Hand-over note, after the visit to the airport operator

They want a guide cart that travellers push by hand. It carries bags, shows the way to the gate and sells advertising on its front. Parked carts nest in rows. Plan on 2,000 a year.

**Screens**
- A 27 inch upright display faces forward. A tilting 14 inch touch screen faces the traveller.
- The touch screen sets by hand anywhere from 25 to 45 degrees off upright, and stays put under a 15 N press.
- The traveller can scan a boarding pass and charge a phone. The cart finds its own place in the building by magnetic field.

**Loads**
- 30 kg of bags when rolling, 800 N when someone steps on it at rest, and 5 kg of small things near the hands.
- Each grip takes 300 N down or 100 N sideways.

**Size**
- At most 800 x 800 mm on the floor with the wheels turned any way, 1,250 mm high and 32 kg.
- Grips between 850 and 1,100 mm above the floor.

**Parking and power**
- Each further cart adds at most 400 mm to the row. Staff shove carts together at about 1 m/s, and they must then stay together.
- 10 hours' use on a charge, at about 52 W.
- Four parked carts refill within 8 hours, with nobody plugging them in. Each row has one 36 V DC supply, limited to 15 A.
- No metal within a child's reach may be live.

**Surroundings**
- Indoors, on smooth floors, with wet bags and spilled drinks.

**Our side**
- We build public kiosks and trolleys. Our moulds and dies open in a straight line, without side slides.
- Assembly is by hand, with keys and screwdrivers. The battery must come out as a unit for the bench.

**Design reasoning**

**What the row asks of the shape**

Nesting and charging in the row decide more than the screens do. A plain rectangular deck with a wheel at each corner would add its whole length, over 600 mm, for each parked cart. A hinged deck that swings up, as on a shopping trolley, would nest, but it leaves no fixed place for a battery under it.

I choose a fixed deck with an open tail. The front castors swivel at 146 mm from the centreline and the rear ones at 262 mm, on splayed legs. The next cart's narrow front rolls in between them. A central tongue, about 220 mm wide at its tip, passes through a slot under the next cart's display, and that cart's two feet enter the notches beside the tongue.

The deck rises 4 degrees to the rear. Over a pitch of 340 mm that gains 340 x tan 4° = 24 mm. The tongue's rim is 16 mm deep, so nearly 8 mm stays free above the next deck.

**Carrying the display over a slot**

A central mast would stand where the tongue must pass. The display therefore hangs between two side rails, each on a steel gusset bolted to a foot. The upright leans 15 degrees toward the traveller. With a vertical one, the handles would have to be about 190 mm longer to reach the same place. The grips splay outward, and their tips stand outside the next cart's upright.

The worst load on a gusset is 300 N at a grip's tip, 483 mm behind the lower rail bolt: 145 N m. The 6 mm plate is 32 mm wide there, less an 8.4 mm hole, which gives 141 MPa. S355 steel yields at 355. A380 casting alloy yields at about 160, so a cast foot of that section would have little margin. The gusset's bent foot is worked harder than its plate. I estimate under 250 MPa, to be tested.

**Handles**

Each handle is a forged 6061-T6 core with a 4 mm TPE skin. Its 8 mm tongue lies between the rail and a steel crossbar.
- Two 5 mm spring pins, 57 mm apart, take the moment: 300 N x 334 mm = 100 N m, or 1.8 kN a pin. Two M6 screws clamp the joint.
- 100 N sideways bends the 39 x 8 mm neck flatwise: 29 N m / 416 mm³ = 70 MPa, against 240.
- The crossbar's end plates take that sideways moment, so they are 5 mm thick where the bar is 3.

**Base and castors**

The base is one A380 die casting with 4 mm walls. Ribs run under the deck, and deeper ones lie round the feet, behind the nesting buffers and along the legs. It draws straight, with 2 degrees of draft on its skirts. Screw holes are drilled and threads tapped afterwards.

The bought castors have 100 mm wheels, 32 mm wide, and are rated at 100 kg. With both grips loaded at their tips and all wheels swung forward, the rear pair carries about 68 kg from the grips and half of the cart with 80 kg at mid-deck: some 61 kg each. Someone standing right over a rear castor sets the rating. With the wheels still forward, 800 N x 546 / 510 = 856 N, or 87 kg, and a quarter of the cart make 94 kg, 24 more than a 70 kg castor may carry. A turned steel socket with three M6 screws holds each stem.

Pressing on the grips doesn't tip the cart. With the rear wheels swung forward, the grips' 600 N acts 54 mm behind their contact: 32 N m. The cart's own weight holds it down with over 60 N m.

**Power through the row**

Plugging in is ruled out, and one supply feeds the row. A contact rail along the floor would need fitting at every row. A wireless link would have to pass up to 36 V x 15 A = 540 W across the first gap. I pass the current from cart to cart instead. Two sprung bronze leaves in a mouth at the front bear on two bronze shoes on a blade at the rear of the cart ahead.

- Leaves and shoes are 54 mm wide with 30 mm between the pair, which allows side error. I estimate 15 N of contact force a leaf.
- A 1 mm step under each shoe holds the parked cart in at rest, but not when it rebounds from a shove. Two rubber buffers take the shove.
- The shoes are live only while a Hall switch senses the next cart's magnet.
- Each cart draws about 3.5 A, so four take 14 of the 15 A.

The battery is a bought 25.6 V, 24 Ah lithium iron phosphate pack: 614 Wh / 52 W = 11.8 hours. At 4 A it fills in 6 hours, or about 6.5 with the slow end of the charge. Its 5.1 kg lies low, between the axles. Behind it the housing's floor steps up to 104 mm, to pass over the next cart's 100 mm wheels.

**Top screen**

Two bought friction hinges of 2 N m carry the screen. Its 1.6 kg at 70 mm or less takes 1.1 N m. The remaining 2.9 N m resists a press of 21 N at the top edge, 134 mm from the axis. Steel stops limit the tilt to 20 and 50 degrees.

The arms are sawn from a 6063 extrusion, and each bore is broached to the shaft's flat. A bar under the screen holds the code reader, the phone socket and the magnetometer. The last two stand 180 mm apart, because the charging current would disturb the field reading.

**Making the rest**

- Covers, basket and screen case are moulded in PC-ABS, and the bumpers in PP, mostly with 2.5 mm walls. Holes across the draw are drilled.
- The lid that carries the blade is PBT with 30 % glass, for stiffness.
- Bezel, chassis and back panel are 1.5 mm aluminium, laser-cut; the first two are also bent.
- Tapes, pads and gaskets are die-cut foam.
- Panels, glass, player, main board, charger, hinges and castors are bought.

**Leads**

Two 4.6 mm leads plug into the housing's side. They run in clips under the deck and climb through a 12 x 20 mm opening in one foot. One ends at the player board. The other runs 80 mm sideways beside the tilt axis, so tilting mostly twists it. The holes at both ends of that run are 16 mm, to pass its plug.

**Assembly and service**

1. Fit buffers, sockets, castors, bumpers and gussets to the base.
2. Fill the battery housing on the bench and hang it from four M5 screws.
3. Build display, rails, handles and crossbar into one upright. Hang it in the gussets' open forks by its upper bolts, then put in the lower ones.
4. Fit boards, hinges, console, back panel and basket, then build the top screen on its arms.

To change a battery, unplug the two leads, undo the four screws and swap the whole housing.

**Check against the brief**

- Screens of 27 and 14 inches, scanning, phone charging: met. Positioning: to be tested, since the magnetometer shares its case with loudspeakers and a steel chassis.
- Tilt: met, 20 to 50 degrees for the 25 to 45 asked. 15 N press: met by calculation at nominal torque, 21 N. Tolerance and wear must leave each hinge (15 N x 0.134 m + 1.1 N m) / 2 = 1.6 N m, to be agreed with its maker.
- Deck, basket and grip loads: to be tested. A castor bears up to about 94 of its 100 kg and the worked sections have margin, but the casting and the gusset's foot need a load test. If its wheels can't roll aside, an empty cart tips under 100 N sideways at a grip's tip, as worked out below.
- Floor space: met as modelled, 697 mm wide and 683 long with the wheels at their worst. To be checked with the wider track, since 797 mm leaves only 3. Height: met, 1,105 of 1,250 mm.
- Grip height: met, 874 to 985 mm over the whole grip, within 850 to 1,100.
- Mass: met by estimate as modelled, 28.6 kg before cables. With the brake, latch and wider base it is open: they and the cables must stay within the remaining 32 - 28.6 = 3.4 kg.
- Row pitch: met as modelled, 340 of 400 mm; open until the latch and wider track are drawn.
- Shove at 1 m/s: to be tested. Staying together: not met. The step absorbs 2 x 15 N x 1 mm = 0.03 J of a cart's 14 J, far less than rubber gives back, so a hand-released latch must join the carts. I estimate that at about 1.5 m/s, against one free cart, the buffers go hard and pass some 3 kN each. That is 16 J; against a braked row they take nearly as much, 14 J, at 1 m/s, so larger ones must be worked out.
- 10 hours' use: met by calculation with a new battery, 11.8 hours. Worn to 80 % of its capacity, it gives 9.4, so the pack must be replaced as soon as a full charge no longer lasts 10 hours, by calculation at 10 / 11.8 = 85 %.
- Four carts in 8 hours: met by calculation, about 6.5. A longer row fills more slowly.
- No live metal: to be tested, since the magnet's switching distance is only worked out. The supply's own blade at the head of the row isn't part of the cart and is still to be designed. It needs the same Hall switch, to be dead in an empty row.
- Spills: to be tested. The battery has a steel cover and its sump drains.
- Straight-opening tools, battery out as a unit: met. Hand assembly: met, except that spring pins, ear sleeves, clinch nuts and standoffs must be pressed in beforehand.
- 2,000 a year: within the life of one set of dies and moulds; assembly time is still to be worked out.

Two trade-offs can't stay as they are. The castors have no brakes, so a lone cart can roll on a slope. The rear wheels need a brake that a hand on a grip releases, and a way to free it in the row. The model below still lacks this brake, the wider track and the latch, and can't be released without them. Still to be worked out are the brake's force and its way from grip to wheel, where the latch catches and what rebound it must hold, and how legs, feet and nesting gap follow the wider track. The narrow front track that lets carts nest also makes the cart easier to tip sideways, which needs a test on a ramp. If the wheels can't roll aside, 100 N sideways at a grip's tip makes 100 N x 0.97 m = 97 N m, and an empty cart's weight holds under 60 with the wheels in line. Both pairs of castors must move out by up to 50 mm a side, on a heavier base: 697 + 2 x 50 = 797 mm, so the move can't be much larger. It adds only 281 N x 50 mm = 14 N m, so the operator must be asked whether an empty, braked cart has to stand that pull: 32 kg on this track can't.

design.py (build123d, millimetres) builds the pieces and their assembly, and ends with product, the parts list, where each made piece names the folder of its shop programs. Its other words: bodies: what moves as one, the first standing still; joins: how the copies of a body hold; joints: a tree, each at 0 in the pose drawn; holds_by: the pair that keeps a setting, or hand, or load; stops: copies that meet at the end of a range; rolls: how it runs on the floor; cables: drawn only; order: each copy with the way it comes from, and how far; show: about six seconds of the product at work; along: threaded on before the wire is fixed; in_place: wound, tied or threaded where it sits; carries: the load of its use; yearly: how many are made in a year; spec: the ratings, loads, sizes and flows of such a product; drives: what moves each axis; tools: tool points with their payload. Part 1 of 4:

FILE: design.py
"""Airport guide cart: a nesting, hand-pushed cart with a 27 inch display and a tilting 14 inch touch screen."""
import functools
import math
from bisect import bisect
from itertools import accumulate

from build123d import *


SIDES = (1, -1)  # copy 1 of a pair lies at +x
WALL = 2.5  # mouldings
DRAFT, SHUT_OFF = 1.5, 3  # the second where a mould's halves close on each other
SEAM = 0.3  # between covers
PLAY = 0.3  # a side, where bent pieces slide into one another; their screws draw it up
FOAM_T, FOAM_GAP, GASKET_T, GASKET_GAP = 3, 2, 5, 3.5  # pads and gasket, free and squeezed
SHEET = 1.5  # aluminium sheet and its inner bend radius
CLEAR = {3: 3.4, 4: 4.5, 5: 5.5, 6: 6.6, 8: 9, 2.9: 3.3, 3.5: 4}  # clearance holes
PITCH = {3: 0.5, 4: 0.7, 5: 0.8, 6: 1, 8: 1.25, 12: 1.75}
PILOT = {2.9: 2.3, 3.5: 2.8}  # for thread-forming screws
BOSS = {2.9: 6, 3.5: 7.2}
WELL = {2.9: 6.2, 3.5: 7.4, 4: 8.6}  # room for a sunk head

# Castors
FRONT_AXIS, REAR_AXIS = (146, 0), (262, 510)
WHEEL_D, TREAD, TRAIL, CASTOR_H = 100, 32, 36, 135
RIM_D, GUARD_D, FORK_GAP, FORK_TOP = 77, 68, 36, 122
STEM, STEM_L, AXLE = 12, 25, 8
SWIVELS = (-88, -88, -108, -108)  # the way each wheel trails: front pair, rear pair
FORK_ROWS = [(0, -26, 26, -26, 26, 2), (9, -25, 33, -27, 27, 2.6), (22, -17, 40, -27, 27, 3.4), (38, -1, 47, -26, 26, 4), (54, 13, 53, -25, 25, 4), (70, 17, 55, -24, 24, 4), (91, 17, 55, -23, 23, 4)]  # down from the top
FORK_RIB_ROWS = [(10, -16, -2, -18, 18, 3), (20, -10, 12, -27.5, 27.5, 4), (32, 4, 25, -28.5, 28.5, 5), (46, 19, 35, -27.8, 27.8, 5), (60, 28, 39, -26.4, 26.4, 5), (73, 33, 39, -23, 23, 5)]
NECK_D, SPIGOT_D, SPIGOT_H = 40, 16, 5  # castor socket
SOCKET_THREAD, SOCKET_SCREW_R, SOCKET_SCREW_ANGLES = 27.8, 13, (15, 165, 270)  # three M6 hold and clock each socket

# Base frame
DECK_Z, DECK_SLOPE, DECK_T = 181, 4, 4  # top of the deck over the front swivels
CAST_WALL, CAST_DRAFT = 4, 2
SEAT_Z, SEAT_T, LUG_T, SEAT_WEB_X = 163, 6, 4, 21.5  # castor seats and bumper lugs
SKIRT_Z, PLINTH_Z = 134, 190
FRONT_Y, NOSE_Y = 22, 10  # front wall: in the middle, at the feet
BASE_PLAN = [(108, FRONT_Y, 4), (108, NOSE_Y, 6), (190, NOSE_Y, 6), (283, 466, 5), (223, 479, 5), (186, 341, 14), (130, 341, 14), (109, 446, 26)]  # one half, at PLINTH_Z
SIDE_EDGE, SIDE_LEAN = ((199, 100), (279, 460)), 17  # top edge of the sloping side
SKIRT_LINE = [(16, SEAT_Z), (50, SKIRT_Z), (110, SKIRT_Z), (200, 150), (370, 172), (450, SEAT_Z)]  # y, z
NOTCH_RIM = 16  # depth of the rim round the tongue and inside the legs
PLINTH = [(130.5, 11.5, 4), (177.5, 11.5, 4), (196, 94, 4), (113, 94, 12), (120, 50, 20)]  # flared for the tongue of the cart ahead
NEST_PITCH, BUFFER_Z, BUFFER_D, BUFFER_H, NEST_LUG_T = 340, 171, 20, 10, 6  # the next cart's corner bumpers meet two buffers under the deck
NEST_BEAM_Z = 175  # the rib that leads each buffer's blow forward, over the battery cover's screw
LEG_SPLAY, LEG_END, LEG_END_LEAN = 12, -40, 12
STUB_PLAN, STUB_WALL, STUB_TOP, STUB_SCREW_Y = [(28, -54), (23, 17.7, 7)], 4, 196, -33  # under the leg cap
RIB, RIB_DEPTH = 3, 14
CROSS_RIBS, LONG_RIBS = (64, 115, 170, 225, 325), (32, 100)
BEAM, BEAM_DRAFT, LEG_BEAM_Z = 3, 1.5, 170  # the deep ribs, at their tips
LEG_SPINE, LEG_BRACES = 1.5, (-44, -72, -102, -132, -162, -194, -225)  # x and y on the leg
SPRUE_Y, SPRUE_HOLE, PLUG_D, PLUG_T = 256, 36, 46, 3  # where the die's sprue is cut out, and the plug that shuts it under the mat
HARNESS_HOLE, HARNESS_SIZE = (134, 46), (12, 20)  # passes the leads' plugs
DECK_CLIPS, DECK_CLIP_Z = [(185, y) for y in CROSS_RIBS[1:3]], SEAT_Z  # the screws of the leads' clips
MAT_T = 1
MAT_PLAN = [(110, 28, 2), (110, 97, 14), (191, 97, 2), (268, 452, 2), (242, 457.5, 2), (199, 326, 24), (114, 326, 20), (96, 421, 14)]  # one half, on the deck

# Caps, bumpers and guides
CAP_Z, CAP_TOP = SEAT_Z, [(-55, 214.5), (-15, 213), (17, 184)]  # leg cap: y along the leg, z
CAP_PLAN = [(34, -58), (26, 21, 9)]
NOSE_R, NOSE_Z, NOSE_TOP, NOSE_DRAFT = 37, 160, 184.5, 8
NOSE_SCREW = (30.5, 5)  # reached through the collar, past the castor
BUMPER_W, BUMPER_FRONT, BUMPER_Z, BUMPER_TOP = 104, -9, 153, 178
BUMPER_SCREW = (70, 8)
GUIDE_AT, GUIDE_SPLAY, GUIDE_L, GUIDE_Z, GUIDE_TOP = (200, 394), 15, 58, 143, 186
GUIDE_SCREWS, GUIDE_ROOF = [(21, -36), (21, 36)], 4

# Upright: x across, d from the glass toward the passenger
LEAN, UPRIGHT_AT = 15, (0, 1, 286)
PICTURE_W, PICTURE_H = 336, 598
GLASS_W, GLASS_S, GLASS_T, TAPE, GLASS_GAP = 368, (-32, 651), 4, 0.8, 1  # the opening; the pane is smaller by the gap all round
BEZEL_D, BEZEL_X, BEZEL_DEPTH = GLASS_T + TAPE, 183, 45
PANEL_W, PANEL_S, PANEL_T = 356, (-9, 607), 12  # 27 inch panel
PANEL_D = BEZEL_D + SHEET + GASKET_GAP  # the pane takes 1,100 N or 3 J at its middle before it meets the cell
PANEL_SCREWS = [(x, s) for x in (-100, 100) for s in (99, 499)]  # 200 x 400, M4
TCON, BACKLIGHT_PLUG = (-110, 300, 44, 190), (-60, 460, 24, 14)  # x, s, width, length
CHASSIS_D, CHASSIS_X, CHASSIS_S, RETURN_X = PANEL_D + PANEL_T, BEZEL_X - SHEET - PLAY, (-30, 584), 161
CHASSIS_SCREW_D, CHASSIS_SCREW_S = 40, (125, 240, 355, 470)  # a straight driver lies across the open chassis
CHASSIS_WINDOWS = [(0, 30, 250, 50), (0, 548, 250, 44), (105, 300, 50, 240)]
BACK_D, BACK_TAPER, BACK_S = 71, 2.5, (-46, 664)  # outer face of the back panel at s = 0
SLOT_X, SLOT_S = 115, -28  # the tongue of the cart ahead passes here
RAIL_X, RAIL_OUT, RAIL_WALL = GLASS_W / 2 + SEAM, 198, 3
RAIL_TOP_LINE, HANDLE_SEAT = ((-1, 650.5), (53, 673)), 53
RAIL_PLAN = [(-1, -67, 6), (74.5, -46.5, 7), (46, 611, 6), (HANDLE_SEAT, 620, 7), (*RAIL_TOP_LINE[1], 6), (*RAIL_TOP_LINE[0], 6)]
RAIL_PAD = [(6, -24, 8), (70, -18, 8), (69, 26, 8), (6, 15, 8)]
RAIL_CAP_X, RAIL_CAP_SCREW = 168, (33, 682)
GUSSET_T, GUSSET_X, GUSSET_LEANS, GUSSET_TOP = 6, 171, (12, 9), 372  # front and rear edge
GUSSET_BOLTS, FOOT_BOLTS = [(49, -12), (41.5, 88)], [(149, 28), (149, 64)]  # d, s and x, y
FOOT_PLAN, FOOT_TOP, FOOT_SLOPE = [(132, 12.5, 4), (177, 12.5, 4), (194.5, 90, 4), (119, 90, 4), (122, 50, 20)], 221, ((63, 221), (90, PLINTH_Z + 2))
FOOT_SCREW = (131, 77)
FOOT_RIB = 5  # the ribs across each rail at its gusset's bolts
CHIN_SCREWS = [(x, 35) for x in (-90, 0, 90)]
STRIP_X, STRIP_W, STRIP_T, STRIP_SCREW_S = 172, 20, 6, (9, 161, 313)
BASKET_RIM = [(46, 553), (162, 563), (238, 538)]  # d, s
BASKET_FRONT, BASKET_FLOOR = ((200, 425), (234, 538)), ((54, 388), (200, 425))
BASKET_SIDE = [(182, 47, 553), (172, 54, 388), (137, 234, 538)]  # three points of a side
PANEL_TOP_SCREW, BASKET_SCREWS = (169, 533), [(125, 536), (125, 402)]  # x, s on the back panel
BASKET_DRAIN = (86, 144)  # d; the lower screws are driven through these two slots
HANDLE_ROWS = [(HANDLE_SEAT + 0.7, 623, 703, 171, 198, 4, 183), (85, 646, 719, 181, 208, 3.6, 194), (120, 673, 740, 191, 219, 3.2, 205), (160, 705, 761, 202, 232, 3, 217),
               (205, 733, 777, 207, 238, 2.6, 222.5), (260, 756, 793, 212, 243, 2.3, 227.5), (300, 770, 803, 215, 246, 2.1, 230.5), (333, 780, 810, 217, 247, 2, 232)]  # d, s0, s1, x0, x1, fullness, widest line
HANDLE_END, GRIP_SKIN, TONGUE_X = (15, "dome"), 4, 175
TIP_SEAM_D, TIP_SEAM_W, TIP_SEAM_DEPTH = 315, 1, 0.6  # the groove that sets off the handle's tip
PALM_SEAM = [(55, 715), (138, 713), (215, 752), (TIP_SEAM_D + 0.5, 787)]  # d, s; the same groove runs round the palm rest
NECK_S, NECK_R, ROOT_R = (629, 668), (12, 6), 4  # the neck between tongue and core: its edges, their fillets, and the fillet on its outer face
HANDLE_BOLTS, HANDLE_PINS, PIN_D, PIN_L = [(32, 620), (28, 636)], [(32, 594), (34, 651)], 5, 20  # the pins bear the handle's moment, the bolts clamp it
BAR_T, BAR_D, BAR_S, BAR_REAR = 3, 7, (610, 668), 38  # crossbar
BAR_END_T, PIN_PROUD = 5, 3  # its ends take the handles' sideways moment, and hang on the pins until they are bolted
CONSOLE_D, CONSOLE_TOP, CONSOLE_SCREW_X = 43.3, ((0, 679), (42, 692)), 62
LABEL_SLOPE, LABEL_W, LABEL_H, LABEL_T = ((9, 681), (37, 706)), 152, 28, 0.5
LEAD_X, LEAD_D, LEAD_S, GROMMET_HOLE = 40, 4.6, 687.5, 16  # the screen's lead runs from -x to +x beside the hinge's axis; the holes pass its plug
PLAYER_AT, PLAYER_SIZE, DRIVER_AT, DRIVER_SIZE, STANDOFF_H = (0, 200), (126, 86), (0, 400), (110, 44), 6
CLIP_X, PLAYER_CLIP_X, CLIP_REACH = 146, 120, 11  # the leads, and from a lead to its clip's screw
CLIPS = [(CLIP_X, 130), (CLIP_X, 330), (CLIP_X, 520), (PLAYER_CLIP_X, 130)]  # x, s
BROW_X, BROW_D, BROW_S = 135, -7, -59  # on the chin cover
ANTENNA_AT = (85, -45)  # x, s of the player's antenna behind the brow

# Top screen: x to the passenger's right, z out of the glass
HINGE_D, HINGE_S, TILT, TILT_RANGE = 26, 703, 22, (-2, 28)
HINGE_Y, HINGE_Z, SHAFT_D, SHAFT_FLAT = 61, -59.5, 8, 3  # the axis as seen from the screen
KEY_PLAY, BROACH_STOCK, SET_SCREW, SET_SCREW_L = 0.03, 0.3, 6, 10  # the arm's bore, a side, and the screw that presses flat on flat
ARM_X, ARM_W, KNUCKLE_R, ARM_SCREW_Y = 118.5, 27, 12, (-8, 10)
HINGE_SCREWS = [(90, HINGE_D - 5), (90, HINGE_D + 5)]
EAR_X, HINGE_T, HINGE_W, LUG_R, LUG_W, STOP_T = 112, 2.5, 22, 16, 5, 3  # the hinge, the lug on its shaft and its stop
SCREEN_X, SCREEN_Y, SCREEN_R, SCREEN_T, SPLIT_Z = 175, (-19, 195), 14, 27, -7
VIEW_W, VIEW_H = 310, 174
TOUCH_T, MASK_T, SCREEN_RIM = 1.8, 0.5, 2.2
SMALL_PANEL = (320, -9, 180, 3.5)  # width, lower and upper edge, thickness
SEAT_W, SEAT_WALL, CUSHION_T, CUSHION_GAP = 7, 1.6, 1.5, 1  # the frame's seat behind the panel; its cushions and the seal, free and squeezed
CUSHION_PLAN, SEAL_W = (30, 5), 3
READER_X, READER_Y, WAIST_X = 173, (-51, -19.6), 159  # the back shell's waist joins screen and bar
SILL_SCREWS = [(x, -13.2) for x in (-135, -40, 40, 135)]  # along the frame's lower edge
SILL_NOTCHES = [(-90, 16), (12, 20)]  # x, width: ways for the bar's leads through the wall under that edge
CASE_SCREWS = [(s * x, y) for s in SIDES for x, y in ((163, 184), (54, 187), (165, 84))] + SILL_SCREWS
FASCIA_SCREWS = [(x, -35) for x in (-150, -30, 30, 150)]
CASE_JOINT_Z = -12  # where the bosses of both halves meet
DECK_PLANE_Z, SCREEN_CHASSIS_T = -17.5, 2  # chassis and boards lie here
HUMP, HUMP_H, VENT_Y = (-63, -7, 52, 162), 8, (84, 98, 112, 126, 140)
SPEAKER_AT = [(s * 105, 106) for s in SIDES]
SCREEN_CHASSIS_SCREWS = [(s * x, y) for s in SIDES for x in (106, 152) for y in (48, 76)]
MAIN_AT, MAIN_SIZE = (-20, 127), (128, 72)
SENSOR_AT, SENSOR_SIZE = (-90, -31), (44, 26)  # the magnetometer lies at the far end from the charging socket
USB_AT, USB_SIZE, USB_X, USB_PLUG_Y = (82, -31), (70, 32), 90, -27
READER_SCREWS, LEAD_Y, SCREEN_CLIP_Y = [(s * 16, -38) for s in SIDES], 30, 76

# Battery housing
TUB_Z, TUB_TOP, TUB_DRAFT, COVER_T = 100, 169, SHUT_OFF, 1
MOUTH_PLAN = [(70, -2, 6), (84, 12, 6), (84, 100)]  # one half each, at TUB_Z
BAY_PLAN = [(144, 200), (144, 296, 8), (94, 296, 10), (78, 331, 8)]  # the next cart's forks swing 41 round their swivels, clear of its corners
TUB_X, BAY_Z, SUMP_Y = BAY_PLAN[0][0], 104, (78, 237.5)  # the boards' bay passes over the next cart's tyres; the battery stands in a sump
MOUTH_LIP, MOUTH_TOP, BULKHEAD_Y, STEP_Y = 113, 152, 76.5, 240
LID_Z, LID_T, BLADE_X, BLADE_END = 140.5, 3.5, 70, 408
TUB_SCREWS = [(s * 155, y) for s in SIDES for y in (115, 225)]
EAR_T, SLEEVE_D, SLEEVE_FLANGE = 3, 9, (13, 1)  # a flanged steel sleeve in each ear takes the screw's preload
LID_SCREWS, LID_WELL_Z = [(0, 251), (-66, 317), (0, 317), (66, 317)], 124
LID_KEY_Y, LID_KEY_H, LID_KEY_TAPER, LID_KEY_PLAY = (240.5, 244.5), 4, 5, 0.05  # a key of the lid in each side wall shuts the bay into a box that carries the blade
VENT_X = (100, 108, 116, 124, 132)
DRAINS, DRAIN_D = [(0, 30), *[(s * 60, y) for s in SIDES for y in (100, 226)]], 4
CONTACT_X, CONTACT_W, LEAF_T, SHOE_T, LEAF_Z = 42, 54, 0.6, 0.8, 114
LEAF_SCREWS, LEAF_BOLT, LEAF_REST_Y, SHOE_SCREW_Y = [(-17, 9), (17, 9)], (0, 9), 15.4, 320
DETENT_H, DETENT_FLANK = 1, 8  # under each shoe's tip
MAGNET_SIZE, MAGNET_Z, HALL_SIZE, HALL_Z = (20, 8, 5), 108.5, (20, 10, 5), 113
BATTERY_SIZE, BATTERY_Y = (274, 150, 76), 159  # 8 x 4 standing 32700 cells and their board
BATTERY_PLAY, FRONT_STOPS, REAR_STOPS = 0.5, (110, 140), (130, 160)  # x and top of the ribs that stop it, above its centre of mass
PARTITION_Y, PARTITION_NOTCHES, NOTCH_Z = 237.1, [(-139.6, 4.4), (-15, 6), (87, 12)], 131  # the wall between battery and boards; x and width of the leads' ways
SUMP_Z = TUB_TOP - BATTERY_SIZE[2] - 2 * FOAM_GAP - WALL
COVER_Y, COVER_LIP, COVER_SCREWS = (72, 246), 12, [(s * 153, 170) for s in SIDES]
PAD_PLACES = [(s * 107, y) for y in (-55, 55, 0) for s in SIDES]  # four under the battery, two under its cover
POWER_AT, POWER_SIZE, CHARGER_AT, CHARGER_SIZE, BOARD_Z = (82, 266), (116, 52), (-53, 266), (90, 50), 113
SWITCH_Y, INLET_Y, PORT_Z, FAN_AT = 253, 273, 121, (-116, 293.6, 123)
POWER_PLUGS, PLUG_H = {"battery": (-38, -15), "charger": (-51, 6), "switch": (-38, 19), "display": (60, 9), "screen": (59.4, -7), "gauge": (40, -21)}, 10.5  # on the power board
INLET_BOARD_AT, INLET_BOARD_SIZE, INLET_BOARD_NOTCH = (0, 308), (116, 28), (10, 10)  # the notch clears a post of the lid
INLET_PLUGS = {"leaves": (-58, -6.5), "shoes": (63, -6.5), "socket": (-43, 5.2), "charger": (-13, 7.5), "sensor": (30, 9)}  # on the inlet board
PLUG_PEGS = {"display": 6.6, "screen": 4.6}  # behind the mouths of the two lying sockets
SOCKET_WINDOW, TERMINAL_T = (250, 283, 131), 0.8  # y, y and top; the two leads plug in through it

DECK = Pos(0, 0, DECK_Z) * Rot(DECK_SLOPE, 0, 0)
UPRIGHT = Pos(UPRIGHT_AT) * Rot(-LEAN, 0, 0)
RAIL = UPRIGHT * Plane.YZ.location  # d, s, x
BACK = UPRIGHT * Pos(0, BACK_D, 0) * Rot(BACK_TAPER, 0, 0)
HINGE_AT = (UPRIGHT * Pos(0, HINGE_D, HINGE_S)).position
SCREEN = Pos(HINGE_AT) * Rot(90 + TILT, 0, 0) * Rot(0, 180, 0) * Pos(0, -HINGE_Y, -HINGE_Z)
LEGS = [Pos(s * REAR_AXIS[0], REAR_AXIS[1]) * Rot(0, 0, -s * LEG_SPLAY) for s in SIDES]
NOSES = [Pos(s * FRONT_AXIS[0], FRONT_AXIS[1]) for s in SIDES]
GUIDES = [Pos(s * GUIDE_AT[0], GUIDE_AT[1]) * Rot(0, 0, 90 - s * (90 + GUIDE_SPLAY)) for s in SIDES]
CASTORS = [Pos(seat.position) * Rot(0, 0, angle) for seat, angle in zip(NOSES + LEGS, SWIVELS)]
UP, DOWN = (0, 0, 1), (0, 0, -1)
ON_FLOOR = (Align.CENTER, Align.CENTER, Align.MIN)
HANGING = (Align.CENTER, Align.CENTER, Align.MAX)


# ---------------------------------------------------------------- modelling helpers
def tan(degrees):
    return math.tan(math.radians(degrees))


def both(half):
    """A whole outline from its half at +x."""
    return [*half, *[(-c[0], *c[1:]) for c in reversed(half)]]


def oblong(x0, x1, y0, y1, r=0):
    return [(x0, y0, r), (x1, y0, r), (x1, y1, r), (x0, y1, r)]


def centred(x, y, w, h, r=0):
    return oblong(x - w / 2, x + w / 2, y - h / 2, y + h / 2, r)


def corners_of(centre, size, inset=4):
    """The four screw places of a board."""
    return [(centre[0] + i * (size[0] / 2 - inset), centre[1] + j * (size[1] / 2 - inset)) for i in SIDES for j in SIDES]


def sides_at(corners, k):
    """The directions of the two sides that meet at corner k, and the angle between them."""
    before, here, after = [Vector(*corners[i % len(corners)][:2]) for i in (k - 1, k, k + 1)]
    a, b = (here - before).normalized(), (after - here).normalized()
    return a, b, math.atan2(a.cross(b).Z, a.dot(b))


def grown(corners, grow, least=0.3):
    """Corners (x, y) or (x, y, radius), anticlockwise and moved outward by grow."""
    if sum(a[0] * b[1] - b[0] * a[1] for a, b in zip(corners, corners[1:] + corners[:1])) < 0:
        corners = corners[::-1]
    moved = []
    for k, (x, y, *radius) in enumerate(corners):
        a, b, turn = sides_at(corners, k)
        step = grow / (1 + a.dot(b))
        moved.append((x + (a.Y + b.Y) * step, y - (a.X + b.X) * step, max(radius[0] + grow * math.copysign(1, turn), least) if any(radius) else 0))
    return moved


def contour(corners, z=0.0, grow=0.0):
    """The lines and arcs round corners, in order."""
    corners, spans, edges = grown(corners, grow, 0.01), [], []
    for k, (x, y, r) in enumerate(corners):
        a, b, turn = sides_at(corners, k)
        tip, reach = Vector(x, y, z), r * math.tan(abs(turn) / 2)
        spans.append((tip - a * reach, tip + (b - a).normalized() * (r / math.cos(turn / 2) - r) if r else tip, tip + b * reach, r))
    for (start, middle, end, r), following in zip(spans, spans[1:] + spans[:1]):
        edges += [Edge.make_three_point_arc(start, middle, end)] if r else []
        edges += [Edge.make_line(end, following[0])] if (following[0] - end).length > 1e-6 else []
    return edges


def outline(corners, z=0.0, grow=0.0):
    return Wire(contour(grown(corners, grow), z))


def ruled(*levels):
    """A solid through like contours, with flat and conical sides."""
    faces = [Face(Wire(levels[0])), Face(Wire(levels[-1]))]
    for lower, upper in zip(levels, levels[1:]):
        for a, b in zip(lower, upper):
            if a.geom_type == GeomType.LINE:
                faces.append(Face(Wire.make_polygon([a @ 0, a @ 1, b @ 1, b @ 0])))
            elif (a.arc_center - b.arc_center).cross(a.normal()).length < 1e-5:
                faces.append(Face.revolve(Edge.make_line(a @ 0, b @ 0), math.degrees(a.length / a.radius), Axis(a.arc_center, (a @ 0 - a.arc_center).cross(a % 0))))
            else:
                faces.append(Face.make_surface_from_curves(a, b))
    return Solid(Shell(faces))


def prism(corners, z0, z1, plane=Plane.XY, grow=0.0):
    return Solid.extrude(plane * Face(outline(corners, z0, grow)), plane.z_dir * (z1 - z0))


def drafted(corners, z0, z1, draft=DRAFT, grow=0.0, true_at=None):
    """A prism that narrows from z0 toward z1, and has the outline's size at true_at (z0 if left out)."""
    step = abs(z1 - z0) * tan(draft) / 2
    middle = grown(corners, grow + step * (2 * ((z0 if true_at is None else true_at) - z0) / (z1 - z0) - 1), 0.3 + step)
    return ruled(contour(middle, z0, step), contour(middle, z1, -step))


def post(at, d, root, tip, draft=1.0):
    """A round boss or core pin along z, d across at its tip."""
    plane = Plane((at[0], at[1], root), z_dir=(0, 0, tip - root))
    return Solid.make_cone(d / 2 + abs(tip - root) * tan(draft), d / 2, abs(tip - root), plane) if draft else Solid.make_cylinder(d / 2, abs(tip - root), plane)


def bore(at, d, z0, z1):
    return post(at, d, z0, z1, 0)


def pilot(at, size, mouth, floor):
    """The cored hole for a thread-forming screw."""
    return post(at, PILOT[size] - abs(floor - mouth) * tan(0.6), mouth, floor, 0.6)


def cored(at, size, mouth, floor):
    """The tapered lead that a die leaves for a tapped hole."""
    return post(at, size - PITCH[size] - 0.4 - 2 * abs(floor - mouth) * tan(1.2), mouth, floor, 1.2)


def rib(a, b, thick, root, tip, draft=0.5):
    """A rib from a to b, thick at its root."""
    side = Vector(a[1] - b[1], b[0] - a[0]).normalized() * (thick / 2)
    return drafted([(p[0] + s * side.X, p[1] + s * side.Y) for p, s in ((a, -1), (b, -1), (b, 1), (a, 1))], root, tip, draft)


def beam(a, b, root, tip, thick=BEAM):
    """A deep rib of a casting, thick at its tip."""
    return rib(a, b, thick + 2 * abs(root - tip) * tan(BEAM_DRAFT), root, tip, BEAM_DRAFT)


def across(a, b):
    """The plane along x through two points (y, z); it faces up if b lies at greater y."""
    return Plane((0, *a), x_dir=(1, 0, 0), z_dir=(0, a[1] - b[1], b[0] - a[0]))


def folded(path, t, r):
    """Corners of a bent section: sheet t thick to the left of the path, inner radius r."""
    points, near, far = [Vector(*p) for p in path], [], []
    for k, p in enumerate(points):
        a = (p - points[k - 1] if k else points[1] - p).normalized()
        b = (points[k + 1] - p).normalized() if k < len(points) - 1 else a
        q, left = p + Vector(-a.Y - b.Y, a.X + b.X) * (t / (1 + a.dot(b))), a.cross(b).Z
        near.append((p.X, p.Y, 0 if abs(left) < 1e-9 else r + t * (left > 0)))
        far.append((q.X, q.Y, 0 if abs(left) < 1e-9 else r + t * (left < 0)))
    return near + far[::-1]


def turned(profile):
    """A body of revolution about z from corners (radius, z)."""
    return Solid.revolve(Plane.XZ * Face(outline(profile)), 360, Axis.Z)


def facing(point, way):
    """A place whose z points along way: where a screw's head bears."""
    return Plane(point, z_dir=way).location


def drilled(at, along, d, depth, tap=0, tap_depth=0, angle=118):
    """The room that a drill leaves, d across and depth deep before its point; a thread is drawn at its major diameter."""
    mouth = [(tap / 2, 0), (tap / 2, tap_depth), (d / 2, tap_depth)] if tap else [(d / 2, 0)]
    return turned([(0, 0), *mouth, (d / 2, depth), (0, depth + d / 2 * tan(90 - angle / 2))]).moved(facing(at, along))


def tapped(at, along, size, length):
    """The sizes of a tapped hole, for drilled()."""
    return dict(at=tuple(at), along=along, d=round(size - PITCH[size] + 0.01, 1), depth=length + 1.6 * PITCH[size], tap=size, tap_depth=length)


def plain(at, along, d, depth):
    return dict(at=tuple(at), along=along, d=d, depth=depth)


def top_edges(part, way=UP):
    """The edges round the flat face that looks most nearly along way."""
    return max(part.faces().filter_by(GeomType.PLANE), key=lambda f: (round(f.normal_at().dot(Vector(way).normalized()), 4), f.area)).edges()


def deck_z(y):
    return DECK_Z + y * tan(DECK_SLOPE)


def spot(place, *point):
    """A point of a placed piece, in the product's frame."""
    return tuple((place * Pos(*point)).position)


def copies(piece, places):
    return [place * piece for place in places]


def aim(place, *way):
    return tuple((place * Pos(*way)).position - place.position)


def section(x, y0, y1, z0, z1, n, mid, slope, side):
    """The outline across X at x: y0 to y1 wide at height mid, z0 to z1 high. n: 2 an ellipse, 3 full, 6 nearly square; (above, below) if they differ. Both halves lean in from mid by slope, the draft."""
    y, half, edges = (y0 + y1) / 2, (y1 - y0) / 2, []
    for high, power in zip((z1 - mid, z0 - mid), n if isinstance(n, tuple) else (n, n)):
        if abs(high) < 1e-6:
            edges.append(Edge.make_line((x, y1, mid), (x, y0, mid)))
            continue
        lean = min(slope * abs(high), 0.6 * half)
        turns = [k * math.pi / 400 for k in range(401)]
        rise = [abs(math.sin(t)) ** (2 / power) if 0 < k < 400 else 0 for k, t in enumerate(turns)]
        fine = [Vector(x, y + (half - lean * r) * math.copysign(abs(math.cos(t)) ** (2 / power), math.cos(t)), mid + high * r) for t, r in zip(turns, rise)]
        run = [0, *accumulate((b - a).length for a, b in zip(fine, fine[1:]))]
        spots = [(bisect(run, s := run[-1] * k / 12) - 1, s) for k in range(1, 12)]
        points = [fine[0], *(fine[i] + (fine[i + 1] - fine[i]) * ((s - run[i]) / (run[i + 1] - run[i])) for i, s in spots), fine[-1]]
        ways = [Vector(0, -lean, way * high).normalized() * (run[-1] / 12) for way in (1, -1)]
        edges.append(Edge.make_spline(points, ways, parameters=list(range(13)), scale=False))
    return Wire([edges[side < 0], Edge.make_line((x, y0, mid), (x, y1, mid))] if side else edges)


def rounded(s, depth, how):
    """Rows that close the end s over depth: a "dome", a barrel about "y" or "z" (which narrows at its tip, for draft), or "flat" with an edge of that radius."""
    x, y0, y1, z0, z1, n, mid = s
    y, out = (y0 + y1) / 2, []
    for f in (0.12, 0.2, 0.3, 0.4, 0.5, 0.6, 0.7, 0.8, 0.87, 0.93, 0.97, 0.99, 1):
        fy, fz = {"dome": (f, f), "y": (1, f), "z": (f, 1 - (1 - f) ** 4 * 1.3), "flat": (1, 1)}[how]
        edge = abs(depth) * (1 - f) * (how == "flat")
        out.append((x + depth * (1 - math.sqrt(1 - f * f)), y + (y0 - y) * fy + edge, y + (y1 - y) * fy - edge, mid + (z0 - mid) * fz + edge, mid + (z1 - mid) * fz - edge, n, mid))
    return out


def even(rows):
    """Rows at even steps, on curves that pass through the given ones and never overshoot them: a loft through uneven sections bulges."""
    flat = [(*r[:5], *(r[5] if isinstance(r[5], tuple) else (r[5], r[5])), r[6]) for r in rows]
    steps = [math.hypot(b[0] - a[0], max(abs(v - u) for u, v in zip(a[1:5], b[1:5]))) for a, b in zip(flat, flat[1:])]
    rates = [[(v - u) / h for u, v in zip(a, b)] for a, b, h in zip(flat, flat[1:], steps)]
    slopes = [rates[0], *([2 * p * q / (p + q) if p * q > 0 else 0 for p, q in zip(a, b)] for a, b in zip(rates, rates[1:])), rates[-1]]
    out, count = [], min(max(round(sum(steps) / 15), 20), 40)
    for i in range(count):
        s, k = i * sum(steps) / (count - 1), 0
        while k < len(steps) - 1 and s > steps[k]:
            s, k = s - steps[k], k + 1
        t, h = s / steps[k], steps[k]
        r = [(1 + 2 * t) * (1 - t) ** 2 * a + t * (1 - t) ** 2 * h * p + t * t * (3 - 2 * t) * b + t * t * (t - 1) * h * q for a, b, p, q in zip(flat[k], flat[k + 1], slopes[k], slopes[k + 1])]
        out.append((*r[:5], (r[5], r[6]), r[7]))
    return out


def laid(rows, wall, start, end, past):
    rows = [(*r[:5], r[5] if len(r) > 5 else 2.5, r[6] if len(r) > 6 else (r[3] + r[4]) / 2) for r in rows]
    if wall:
        slope = lambda k, i: (rows[min(k + 1, len(rows) - 1)][i] - rows[max(k - 1, 0)][i]) / (rows[min(k + 1, len(rows) - 1)][0] - rows[max(k - 1, 0)][0])
        rows = [(r[0], *(r[i] + wall * math.hypot(1, slope(k, i)) * (1 if i % 2 else -1) for i in range(1, 5)), *r[5:]) for k, r in enumerate(rows)]
    for way, how in ((1, start), (-1, end)):
        first, rest = (rows[0], rows[1:]) if way > 0 else (rows[-1], rows[-2::-1])
        first = (first[0] + way * (wall if how else -past * bool(wall)), *first[1:])
        rows = ((rounded(first, way * max(how[0] - wall, 1), how[1]) if how else [first]) + rest)[::way]
    return even(rows)


def body(rows, wall=0.0, start=None, end=None, side=0, past=1.0, draft=1.5, at=Plane.XY):
    """A smooth solid along X through rows (x, y0, y1, z0, z1, n, mid); n and mid may be left off; mid = z0 (a flat bottom) is for solid bodies with square or dome ends only.
    start, end: (depth, "dome", "y", "z" or "flat") closes that end inside the first or last x, round or with an edge radius, and the next row lies further in than depth; None cuts it square and leaves it open.
    With wall: the room inside, which runs past an open end. side: 1 or -1 gives only what lies above or below mid; a room then reaches 1 past it, so that a half shell is the one less the other. at: where X, Y and Z lie."""
    rows = [(*r[:6], r[6] - side * bool(wall)) for r in laid(rows, wall, start, end, past)]
    near = [(rows[max(k - 1, 0)], rows[min(k + 1, len(rows) - 1)]) for k in range(len(rows))]
    steep = [min(math.hypot(1, max(abs(b[1] - a[1]), abs(b[2] - a[2])) / (b[0] - a[0])), 4) for a, b in near]
    return Solid.make_loft([at * section(*r, math.tan(math.radians(draft)) * s, side) for r, s in zip(rows, steep)])


# ---------------------------------------------------------------- base
def leg_end(leg, gap=0.0):
    return Plane(leg * across((LEG_END + gap - tan(LEG_END_LEAN), SEAT_Z + 1), (LEG_END + gap, SEAT_Z)).location)


def side_slope(side):
    (x0, y0), (x1, y1) = SIDE_EDGE
    edge = Vector(side * (x1 - x0), y1 - y0, deck_z(y1) - deck_z(y0))
    level = Vector(side * (y1 - y0), x0 - x1, 0).normalized()
    normal = edge.cross(Vector(UP) - level * tan(SIDE_LEAN)) * side
    return Plane((side * x0, y0, deck_z(y0)), z_dir=normal)


@functools.cache
def base_body(wall=0.0):
    """Deck, skirts and plinths down to the parting; with wall, the room under them."""
    low, roof = SKIRT_Z - bool(wall), DECK_T * bool(wall)
    with BuildPart() as base:
        add(drafted(both(BASE_PLAN), low, 225, CAST_DRAFT, -wall, PLINTH_Z))
        split(bisect_by=Plane(DECK).offset(-roof), keep=Keep.BOTTOM)
        for side, leg in zip(SIDES, LEGS):
            split(bisect_by=side_slope(side).offset(-wall), keep=Keep.BOTTOM)
            split(bisect_by=leg_end(leg).offset(-wall), keep=Keep.BOTTOM)
        fillet(top_edges(base), 1.5 if wall else 3)
        plinth = drafted(PLINTH, DECK_Z - 6, PLINTH_Z - roof, 3, -wall, PLINTH_Z)
        add([plinth, plinth.mirror(Plane.YZ)])
    return base.part


def leg_stub():
    """A cup round the rear castor's screws, with walls as deep as the leg."""
    (wide, y0), (narrow, y1, r) = STUB_PLAN
    step = STUB_SCREW_Y + 13
    waist = wide + (narrow - wide) * (step - y0) / (y1 - y0)
    with BuildPart() as stub:
        add(drafted(both(STUB_PLAN), SKIRT_Z, 215, CAST_DRAFT, true_at=SEAT_Z))
        for a, b in zip(CAP_TOP, CAP_TOP[1:]):
            split(bisect_by=across(a, b).offset(-WALL - 3.5), keep=Keep.BOTTOM)
        add(drafted(both([(wide, y0 - 6), STUB_PLAN[1]]), 216, STUB_TOP, CAST_DRAFT, -STUB_WALL - 1.3, STUB_TOP), mode=Mode.SUBTRACT)
        add(drafted(both([(waist, step - STUB_WALL - 1, 8), (narrow, y1, r + 1)]), 216, SEAT_Z + SEAT_T, 1.5, -STUB_WALL - 1.3, SEAT_Z + SEAT_T), mode=Mode.SUBTRACT)
    return stub.part


def nose_lug():
    """The front castor's seat and the web round its screws, under the corner bumper."""
    web, top = both([(SEAT_WEB_X, NOSE_Y + 2), (SEAT_WEB_X, -SEAT_WEB_X, 14)]), NOSE_TOP - 3.5
    with BuildPart() as lug:
        add(drafted(web, SEAT_Z, top, CAST_DRAFT, 3.6))
        add(drafted(both([(SEAT_WEB_X, NOSE_Y + 10), web[1]]), top, SEAT_Z, CAST_DRAFT, -3, SEAT_Z + SEAT_T), mode=Mode.SUBTRACT)
        split(bisect_by=across((-25, top - 6), (-8, top)), keep=Keep.BOTTOM)
        add(drafted(both([(NOSE_R - 4.2, NOSE_Y + 2), (NOSE_R - 4.2, 4.2 - NOSE_R, 27)]), SKIRT_Z, SEAT_Z + SEAT_T, 3, true_at=SEAT_Z))
        for side in SIDES:  # notches for the bumper's screws
            x, y = NOSE_SCREW
            add(drafted(oblong(side * (x - 2), side * (x + 8), y - 2, y + 2, 1.8), SEAT_Z + SEAT_T + 1, SEAT_Z - 1, 3, true_at=SEAT_Z), mode=Mode.SUBTRACT)
    return lug.part


@functools.cache
def base_skin():
    with BuildPart() as skin:
        add(base_body())
        add(copies(leg_stub(), LEGS) + copies(nose_lug(), NOSES))
        for side in SIDES:  # lugs of the front bumper
            x, y = side * BUMPER_SCREW[0], BUMPER_SCREW[1]
            add(drafted([(x - 8, FRONT_Y + 2), (x - 8, y - 7, 6), (x + 8, y - 7, 6), (x + 8, FRONT_Y + 2)], SKIRT_Z, SEAT_Z + LUG_T, 3, true_at=SEAT_Z))
        add(drafted(both(MAT_PLAN), 1, -MAT_T, 10, SEAM, -MAT_T).moved(DECK), mode=Mode.SUBTRACT)
        add(post((0, 0), PLUG_D + 0.6, PLUG_T + 1, 0, 8).moved(SPRUE_PLUG), mode=Mode.SUBTRACT)
    return skin.part


SPRUE_PLUG = DECK * Pos(0, SPRUE_Y, -MAT_T - PLUG_T)
SOCKET_SCREWS = [spot(Rot(0, 0, angle), SOCKET_SCREW_R, 0, 0)[:2] for angle in SOCKET_SCREW_ANGLES]
NEST_LUG_Y = NEST_PITCH - NOSE_R + 0.7 - BUFFER_H
BUFFERS = [facing((s * FRONT_AXIS[0], NEST_LUG_Y, BUFFER_Z), (0, 1, -tan(BEAM_DRAFT))) for s in SIDES]
GUIDE_BOLTS = [spot(guide, *p)[:2] for guide in GUIDES for p in GUIDE_SCREWS]
BASE_BOSSES = [*[((s * x, y), 8, SEAT_Z) for s in SIDES for x, y in FOOT_BOLTS], *[(p, 5, TUB_TOP + COVER_T) for p in TUB_SCREWS], *[(p, 5, GUIDE_TOP) for p in GUIDE_BOLTS], *[(p, 3, DECK_CLIP_Z) for p in DECK_CLIPS]]  # place, thread, lower end
BASE_HOLES = [*[dict(tapped((*p, PLINTH_Z), DOWN, size, 18), depth=PLINTH_Z - z + 1) if size == 8 else tapped((*p, z), UP, size, 2.5 * size) for p, size, z in BASE_BOSSES],
              dict(plain((0, spot(SPRUE_PLUG, 0, 0, 0)[1], deck_z(SPRUE_Y) + 20), DOWN, SPRUE_HOLE, 31), angle=180),
              *[plain(spot(seat, *p, SEAT_Z), UP, CLEAR[6], SEAT_T + 1) for seat in NOSES + LEGS for p in SOCKET_SCREWS],
              *[tapped(buffer.position, aim(buffer, *DOWN), 4, NEST_LUG_T + 2) for buffer in BUFFERS],
              *[plain(spot(leg, 0, STUB_SCREW_Y, STUB_TOP), DOWN, CLEAR[3.5], 6) for leg in LEGS],
              *[plain((s * BUMPER_SCREW[0], BUMPER_SCREW[1], SEAT_Z), UP, CLEAR[3.5], 6) for s in SIDES],
              *[plain((s * FOOT_SCREW[0], FOOT_SCREW[1], PLINTH_Z), DOWN, CLEAR[3.5], 5) for s in SIDES]]


def side_beams():
    """The deep ribs at +x: round the foot and the front castor, behind the buffer, and crosswise along the leg."""
    x, rear = FRONT_AXIS[0], FOOT_BOLTS[1]
    with BuildPart() as foot:
        add([beam((u, NOSE_Y), (u, y), PLINTH_Z, SEAT_Z) for u, y in ((x - SEAT_WEB_X, rear[1]), rear, (x + SEAT_WEB_X, CROSS_RIBS[1]))])
        add([beam((BASE_PLAN[0][0] - 2, FRONT_Y + 2), (230, FRONT_Y + 2), PLINTH_Z, SEAT_Z, CAST_WALL + 0.5), beam((LONG_RIBS[-1], rear[1]), (230, rear[1]), PLINTH_Z, SEAT_Z)])
        add(beam(rear, (215, CROSS_RIBS[1]), PLINTH_Z, SEAT_Z))
        add(beam(rear, TUB_SCREWS[0], PLINTH_Z, TUB_TOP + 4))
    with BuildPart() as leg:
        add(beam((LEG_SPINE, LEG_BRACES[1] + 2), (LEG_SPINE, LEG_BRACES[-1]), 215, LEG_BEAM_Z))
        zigzag = [(LEG_SPINE + 29 * (k % 2 == 0), y) for k, y in enumerate(LEG_BRACES)]
        add([beam(a, b, 215, LEG_BEAM_Z) for a, b in zip(zigzag, zigzag[1:])])
        add(beam((2 - STUB_PLAN[0][0], LEG_BRACES[0] + 2), zigzag[1], 215, LEG_BEAM_Z))
    with BuildPart() as beams:
        add([foot.part, leg.part.moved(LEGS[0])])
        y = NEST_LUG_Y - NEST_LUG_T / 2
        add(beam((-BEAM, y), (260, y), 205, LEG_BEAM_Z))
        add(beam(TUB_SCREWS[0], (TUB_SCREWS[0][0], y), 205, NEST_BEAM_Z))
        add(drafted(centred(x, y, BUFFER_D + 4, NEST_LUG_T), 205, BUFFER_Z - BUFFER_D / 2, BEAM_DRAFT, true_at=BUFFER_Z))
        add([beam((x + s * 9, y - 34), (x + s * 9, y), 205, BUFFER_Z - 8) - prism([(y - 36, 190), (y - 36, 160), (y - 2, 160)], 0, 240, Plane.YZ) for s in SIDES])
    return beams.part


@functools.cache
def base_casting():
    with BuildPart() as ribs:
        for y in CROSS_RIBS:
            reach = LONG_RIBS[-1] if y < PLINTH[2][1] else 300 if y < NEST_LUG_Y else 224
            add(rib((-reach, y), (reach, y), RIB, deck_z(y) - 2, deck_z(y) - RIB_DEPTH - 5, CAST_DRAFT))
        long_ribs = [((s * x, 0), (s * x, 460)) for x in LONG_RIBS for s in SIDES] + [((s * TUB_SCREWS[0][0], CROSS_RIBS[1]), (s * TUB_SCREWS[0][0], 350)) for s in SIDES]
        for (x, y0), (_, y1) in long_ribs:
            add(rib((x, y0 - 0.5), (x, y1), RIB, -2, -19, CAST_DRAFT).moved(DECK))
        add(rib((-120, 390), (120, 390), RIB, deck_z(390) - 2, deck_z(390) - 19, CAST_DRAFT))
        split(bisect_by=Plane(DECK).offset(-RIB_DEPTH), keep=Keep.TOP)
    beams = side_beams()
    with BuildPart() as room:
        add(base_body(CAST_WALL))
        stub_room = drafted(oblong(-22.5, 22.5, STUB_PLAN[0][1], STUB_SCREW_Y + 7.5, 2), SKIRT_Z - 1, STUB_TOP - CAST_WALL, 1.5, true_at=SEAT_Z)
        add(copies(stub_room, LEGS))
        add([ribs.part, beams, beams.mirror(Plane.YZ), post((0, 0), PLUG_D + 6, PLUG_T, -CAST_WALL, 8).moved(SPRUE_PLUG)], mode=Mode.SUBTRACT)
        for at, size, z in BASE_BOSSES:
            add(post(at, max(2 * size - (size == 8), 7), 220, z, CAST_DRAFT), mode=Mode.SUBTRACT)
    with BuildPart() as base:
        add(base_skin())
        add(room.part, mode=Mode.SUBTRACT)
        add(prism([(-60, SKIRT_Z - 5), (-60, SEAT_Z), *SKIRT_LINE[:2], (SKIRT_LINE[1][0], SKIRT_Z - 5)], -320, 320, Plane.YZ), mode=Mode.SUBTRACT)
        add(prism([(SKIRT_LINE[2][0], SKIRT_Z - 5), *SKIRT_LINE[2:], (560, SEAT_Z), (560, SKIRT_Z - 5)], -320, 320, Plane.YZ), mode=Mode.SUBTRACT)
        add(drafted(both([(204, 333), (226, 456), (150, 480)]), -60, -NOTCH_RIM, 8, true_at=-NOTCH_RIM).moved(DECK), mode=Mode.SUBTRACT)
        add([post(tuple(seat.position), SPIGOT_D + 0.1, SEAT_Z - 1, SEAT_Z + SEAT_T + 0.1, CAST_DRAFT) for seat in NOSES + LEGS], mode=Mode.SUBTRACT)
        add(drafted(centred(*HARNESS_HOLE, *HARNESS_SIZE, 4), DECK_Z, PLINTH_Z + 1, 5, true_at=PLINTH_Z), mode=Mode.SUBTRACT)
        add([cored(at, size, z - 0.1, PLINTH_Z + 0.1 if size == 8 else z + 12) for at, size, z in BASE_BOSSES if size > 3], mode=Mode.SUBTRACT)
    return base.part


def make_base_frame():
    with BuildPart() as base:
        add(base_casting())
        add([drilled(**hole) for hole in BASE_HOLES], mode=Mode.SUBTRACT)
    return base.part


def make_sprue_plug():
    with BuildPart() as plug:
        with BuildSketch():
            Circle(PLUG_D / 2)
        extrude(amount=PLUG_T)
    return plug.part


def make_deck_mat():
    with BuildPart() as mat:
        extrude(Face(outline(both(MAT_PLAN))), MAT_T, UP)
    return mat.part


SOCKET_HOLES = [tapped((*at, SEAT_Z - CASTOR_H), DOWN, 6, 12) for at in SOCKET_SCREWS]


def make_castor_socket():
    neck = SEAT_Z - CASTOR_H
    with BuildPart() as socket:
        Cylinder(NECK_D / 2, neck, align=ON_FLOOR)
        chamfer(socket.edges().filter_by(GeomType.CIRCLE), 0.5)
        add(bore((0, 0), SPIGOT_D, neck, neck + SPIGOT_H))
        chamfer(socket.edges().group_by(Axis.Z)[-1], 0.8)
        add(drilled((0, 0, 0), UP, 10.2, neck + SPIGOT_H, STEM, SOCKET_THREAD), mode=Mode.SUBTRACT)  # takes the castor's M12 x 25 stem, and its key from above
        add([drilled(**hole) for hole in SOCKET_HOLES], mode=Mode.SUBTRACT)
    return socket.part


@functools.cache
def leg_cap_body(wall=0.0):
    with BuildPart() as cap:
        add(drafted(both([(CAP_PLAN[0][0], CAP_PLAN[0][1] - 2 * wall), CAP_PLAN[1]]), CAP_Z - bool(wall), 220, 3, -wall, CAP_Z))
        for a, b in zip(CAP_TOP, CAP_TOP[1:]):
            split(bisect_by=across(a, b).offset(-wall), keep=Keep.BOTTOM)
        fillet(cap.edges().filter_by(Axis.X).sort_by_distance((0, *CAP_TOP[1]))[0], 16 - wall)
        fillet(cap.edges().filter_by(lambda e: e.bounding_box().min.Z > CAP_Z + 5 and e.center().Y > CAP_PLAN[0][1] + 6 and abs(e.center().X) > 1), 6 - wall)
    return cap.part


def make_leg_cap():
    with BuildPart() as room:
        add(leg_cap_body(WALL))
        add(post((0, STUB_SCREW_Y), BOSS[3.5], 220, STUB_TOP), mode=Mode.SUBTRACT)
    with BuildPart() as cap:
        add(leg_cap_body())
        add(room.part, mode=Mode.SUBTRACT)
        split(bisect_by=leg_end(Pos(), SEAM), keep=Keep.TOP)
        add(pilot((0, STUB_SCREW_Y), 3.5, STUB_TOP, STUB_TOP + 15), mode=Mode.SUBTRACT)
    return cap.part


@functools.cache
def corner_bumper_body(wall=0.0):
    with BuildPart() as nose:
        add(drafted(both([(NOSE_R, 30 + 2 * wall), (NOSE_R, -NOSE_R, 31)]), NOSE_Z - bool(wall), NOSE_TOP - wall, NOSE_DRAFT, -wall, NOSE_Z))
        fillet(top_edges(nose).filter_by(lambda e: e.center().Y < 20), 9 - wall)
    return nose.part


def make_corner_bumper():
    screws = [(s * NOSE_SCREW[0], NOSE_SCREW[1]) for s in SIDES]
    with BuildPart() as room:
        add(corner_bumper_body(WALL))
        add([post(at, BOSS[3.5], NOSE_TOP, SEAT_Z + SEAT_T) for at in screws], mode=Mode.SUBTRACT)
    with BuildPart() as nose:
        add(corner_bumper_body())
        add(room.part, mode=Mode.SUBTRACT)
        split(bisect_by=across((NOSE_Y - 0.5, NOSE_TOP), (NOSE_Y - 1.5, NOSE_Z)), keep=Keep.BOTTOM)
        add([pilot(at, 3.5, SEAT_Z + SEAT_T, NOSE_TOP - 6) for at in screws], mode=Mode.SUBTRACT)
    return nose.part


COLLAR = [(NECK_D / 2 - 0.5, 0), (22.5, 0), (24.5, 9, 4), (NOSE_R - 1, 21, 3), (NOSE_R - 0.5, NOSE_Z - CASTOR_H)]  # outer line: radius, height


def make_collar():
    with BuildPart() as collar:
        add(turned([*COLLAR, (NOSE_R - 3.2, NOSE_Z - CASTOR_H), (NOSE_R - 3.6, 22, 1), (COLLAR[0][0], 9, 2)]))
        add([post((s * NOSE_SCREW[0], NOSE_SCREW[1]), 7, NOSE_Z - CASTOR_H + 1, 8) for s in SIDES], mode=Mode.SUBTRACT)  # ways for the bumper's screws
    return collar.part

@functools.cache
def front_bumper_body(wall=0.0):
    with BuildPart() as bumper:
        add(drafted(both([(BUMPER_W, 40 + 2 * wall), (BUMPER_W, BUMPER_FRONT, 14)]), BUMPER_Z - bool(wall), BUMPER_TOP - wall, 4, -wall, BUMPER_Z))
        chamfer(top_edges(bumper).filter_by(lambda e: e.center().Y < 30), 6 - 0.6 * wall)
        if not wall:
            add([rib((6 - BUMPER_W, y), (BUMPER_W - 6, y), 3, BUMPER_TOP + 0.4, BUMPER_TOP - 0.6, 30) for y in (4, 13)], mode=Mode.SUBTRACT)
    return bumper.part


def make_front_bumper():
    screws = [(s * BUMPER_SCREW[0], BUMPER_SCREW[1]) for s in SIDES]
    with BuildPart() as room:
        add(front_bumper_body(WALL))
        add([post(at, BOSS[3.5], BUMPER_TOP, SEAT_Z + LUG_T) for at in screws], mode=Mode.SUBTRACT)
        add([rib((x, BUMPER_FRONT), (x, FRONT_Y + 5), 1.5, BUMPER_TOP, BUMPER_Z + 6) for x in (-40, 0, 40)], mode=Mode.SUBTRACT)
    with BuildPart() as bumper:
        add(front_bumper_body())
        add(room.part, mode=Mode.SUBTRACT)
        split(bisect_by=across((FRONT_Y - 0.7, BUMPER_TOP), (FRONT_Y - 1.7, BUMPER_Z)), keep=Keep.BOTTOM)
        add([pilot(at, 3.5, SEAT_Z + LUG_T, BUMPER_TOP - 2) for at in screws], mode=Mode.SUBTRACT)
    return bumper.part


@functools.cache
def nesting_guide_body(wall=0.0):
    levels = [(GUIDE_Z - bool(wall), 3, 35, GUIDE_L), (GUIDE_Z + 7, 3.3, 34.7, GUIDE_L - 0.3), (GUIDE_Z + 25, 10, 33.9, GUIDE_L - 7), (GUIDE_TOP - GUIDE_ROOF * bool(wall), 10.7, 33.2, GUIDE_L - 7.7)]  # z, face, back, half length
    return ruled(*[contour(oblong(x0, x1, -y, y, 6), z, -wall) for z, x0, x1, y in levels])


def make_nesting_guide():
    with BuildPart() as room:
        add(nesting_guide_body(WALL))
        add([rib((0, y), (40, y), 1.8, GUIDE_TOP, GUIDE_Z + 4) for y in (-20, 0, 20)], mode=Mode.SUBTRACT)
    with BuildPart() as guide:
        add(nesting_guide_body())
        add(room.part, mode=Mode.SUBTRACT)
        add([bore(at, CLEAR[5], GUIDE_TOP - GUIDE_ROOF, GUIDE_TOP) for at in GUIDE_SCREWS], mode=Mode.SUBTRACT)
    return guide.part


# ---------------------------------------------------------------- battery housing and charging contacts
CONTACT_SCREWS = [(s * CONTACT_X + x, y) for s in SIDES for x, y in LEAF_SCREWS]
POWER_SCREWS, CHARGER_SCREWS = corners_of(POWER_AT, POWER_SIZE), corners_of(CHARGER_AT, CHARGER_SIZE)
INLET_BOARD_SCREWS = corners_of(INLET_BOARD_AT, INLET_BOARD_SIZE, 5)[::2]
BAY_SCREWS = POWER_SCREWS + CHARGER_SCREWS + INLET_BOARD_SCREWS


def flare(z):
    """How far the housing's walls lean out at the height z."""
    return (z - TUB_Z) * tan(TUB_DRAFT)


PORT_X = TUB_X + flare(PORT_Z)
SWITCH, INLET = [facing((-PORT_X, y, PORT_Z), (-1, 0, -tan(TUB_DRAFT))) for y in (SWITCH_Y, INLET_Y)]
TUB_HOLES = [plain(place.position, aim(place, *DOWN), d, 3) for place, d in ((SWITCH, 20), (INLET, 12.2))]
MAGNET, HALL = [Plane((0, y + way * (WALL - flare(z)), z), x_dir=(1, 0, 0), z_dir=(0, way, tan(TUB_DRAFT))).location for y, z, way in ((MOUTH_PLAN[0][1], MAGNET_Z, 1), (BAY_PLAN[-1][1], HALL_Z, -1))]  # on the end walls


def lid_key(side, play=0.0, past=0.0):
    """The plan of a key at the lid's underside; with play, and past both faces of the wall, that of its notch."""
    outer = TUB_X + flare(LID_Z - LID_KEY_H)
    return oblong(side * (outer - WALL - past), side * (outer + past), LID_KEY_Y[0] - play, LID_KEY_Y[1] + play)


@functools.cache
def tub_body(wall=0.0):
    with BuildPart() as tub:
        for plan, z in ((oblong(-TUB_X, TUB_X, *SUMP_Y, 8), SUMP_Z), (both(MOUTH_PLAN), TUB_Z), (both(BAY_PLAN), BAY_Z)):
            with BuildPart() as lobe:
                add(drafted(plan, TUB_TOP + bool(wall), z + wall, TUB_DRAFT, -wall, TUB_Z))
                fillet(top_edges(lobe, DOWN), 3.5 - wall)
        add(drafted(oblong(-22, 22, 3, 60, 6), TUB_Z + 6, TUB_Z - 7 + wall, 10, -wall, TUB_Z))  # skid
        if not wall:
            for x, y in TUB_SCREWS:  # ears with two webs each
                side = math.copysign(1, x)
                add(drafted(oblong(side * 140, x + side * 9, y - 12, y + 12, 3), TUB_TOP, TUB_TOP - EAR_T, 3))
                for web in (y - 9, y + 9):
                    add(ruled(*[contour(oblong(side * 140, side * reach, web - t, web + t), z) for z, reach, t in ((TUB_TOP - 2, abs(x) + 7, 1), (TUB_TOP - 26, 144.5, 0.7))]))
            for x, y in COVER_SCREWS:
                add([post((x, y), BOSS[3.5], TUB_TOP, TUB_TOP - 15), rib((math.copysign(140, x), y), (x, y), 2.4, TUB_TOP, TUB_TOP - 14, 1)])
    return tub.part
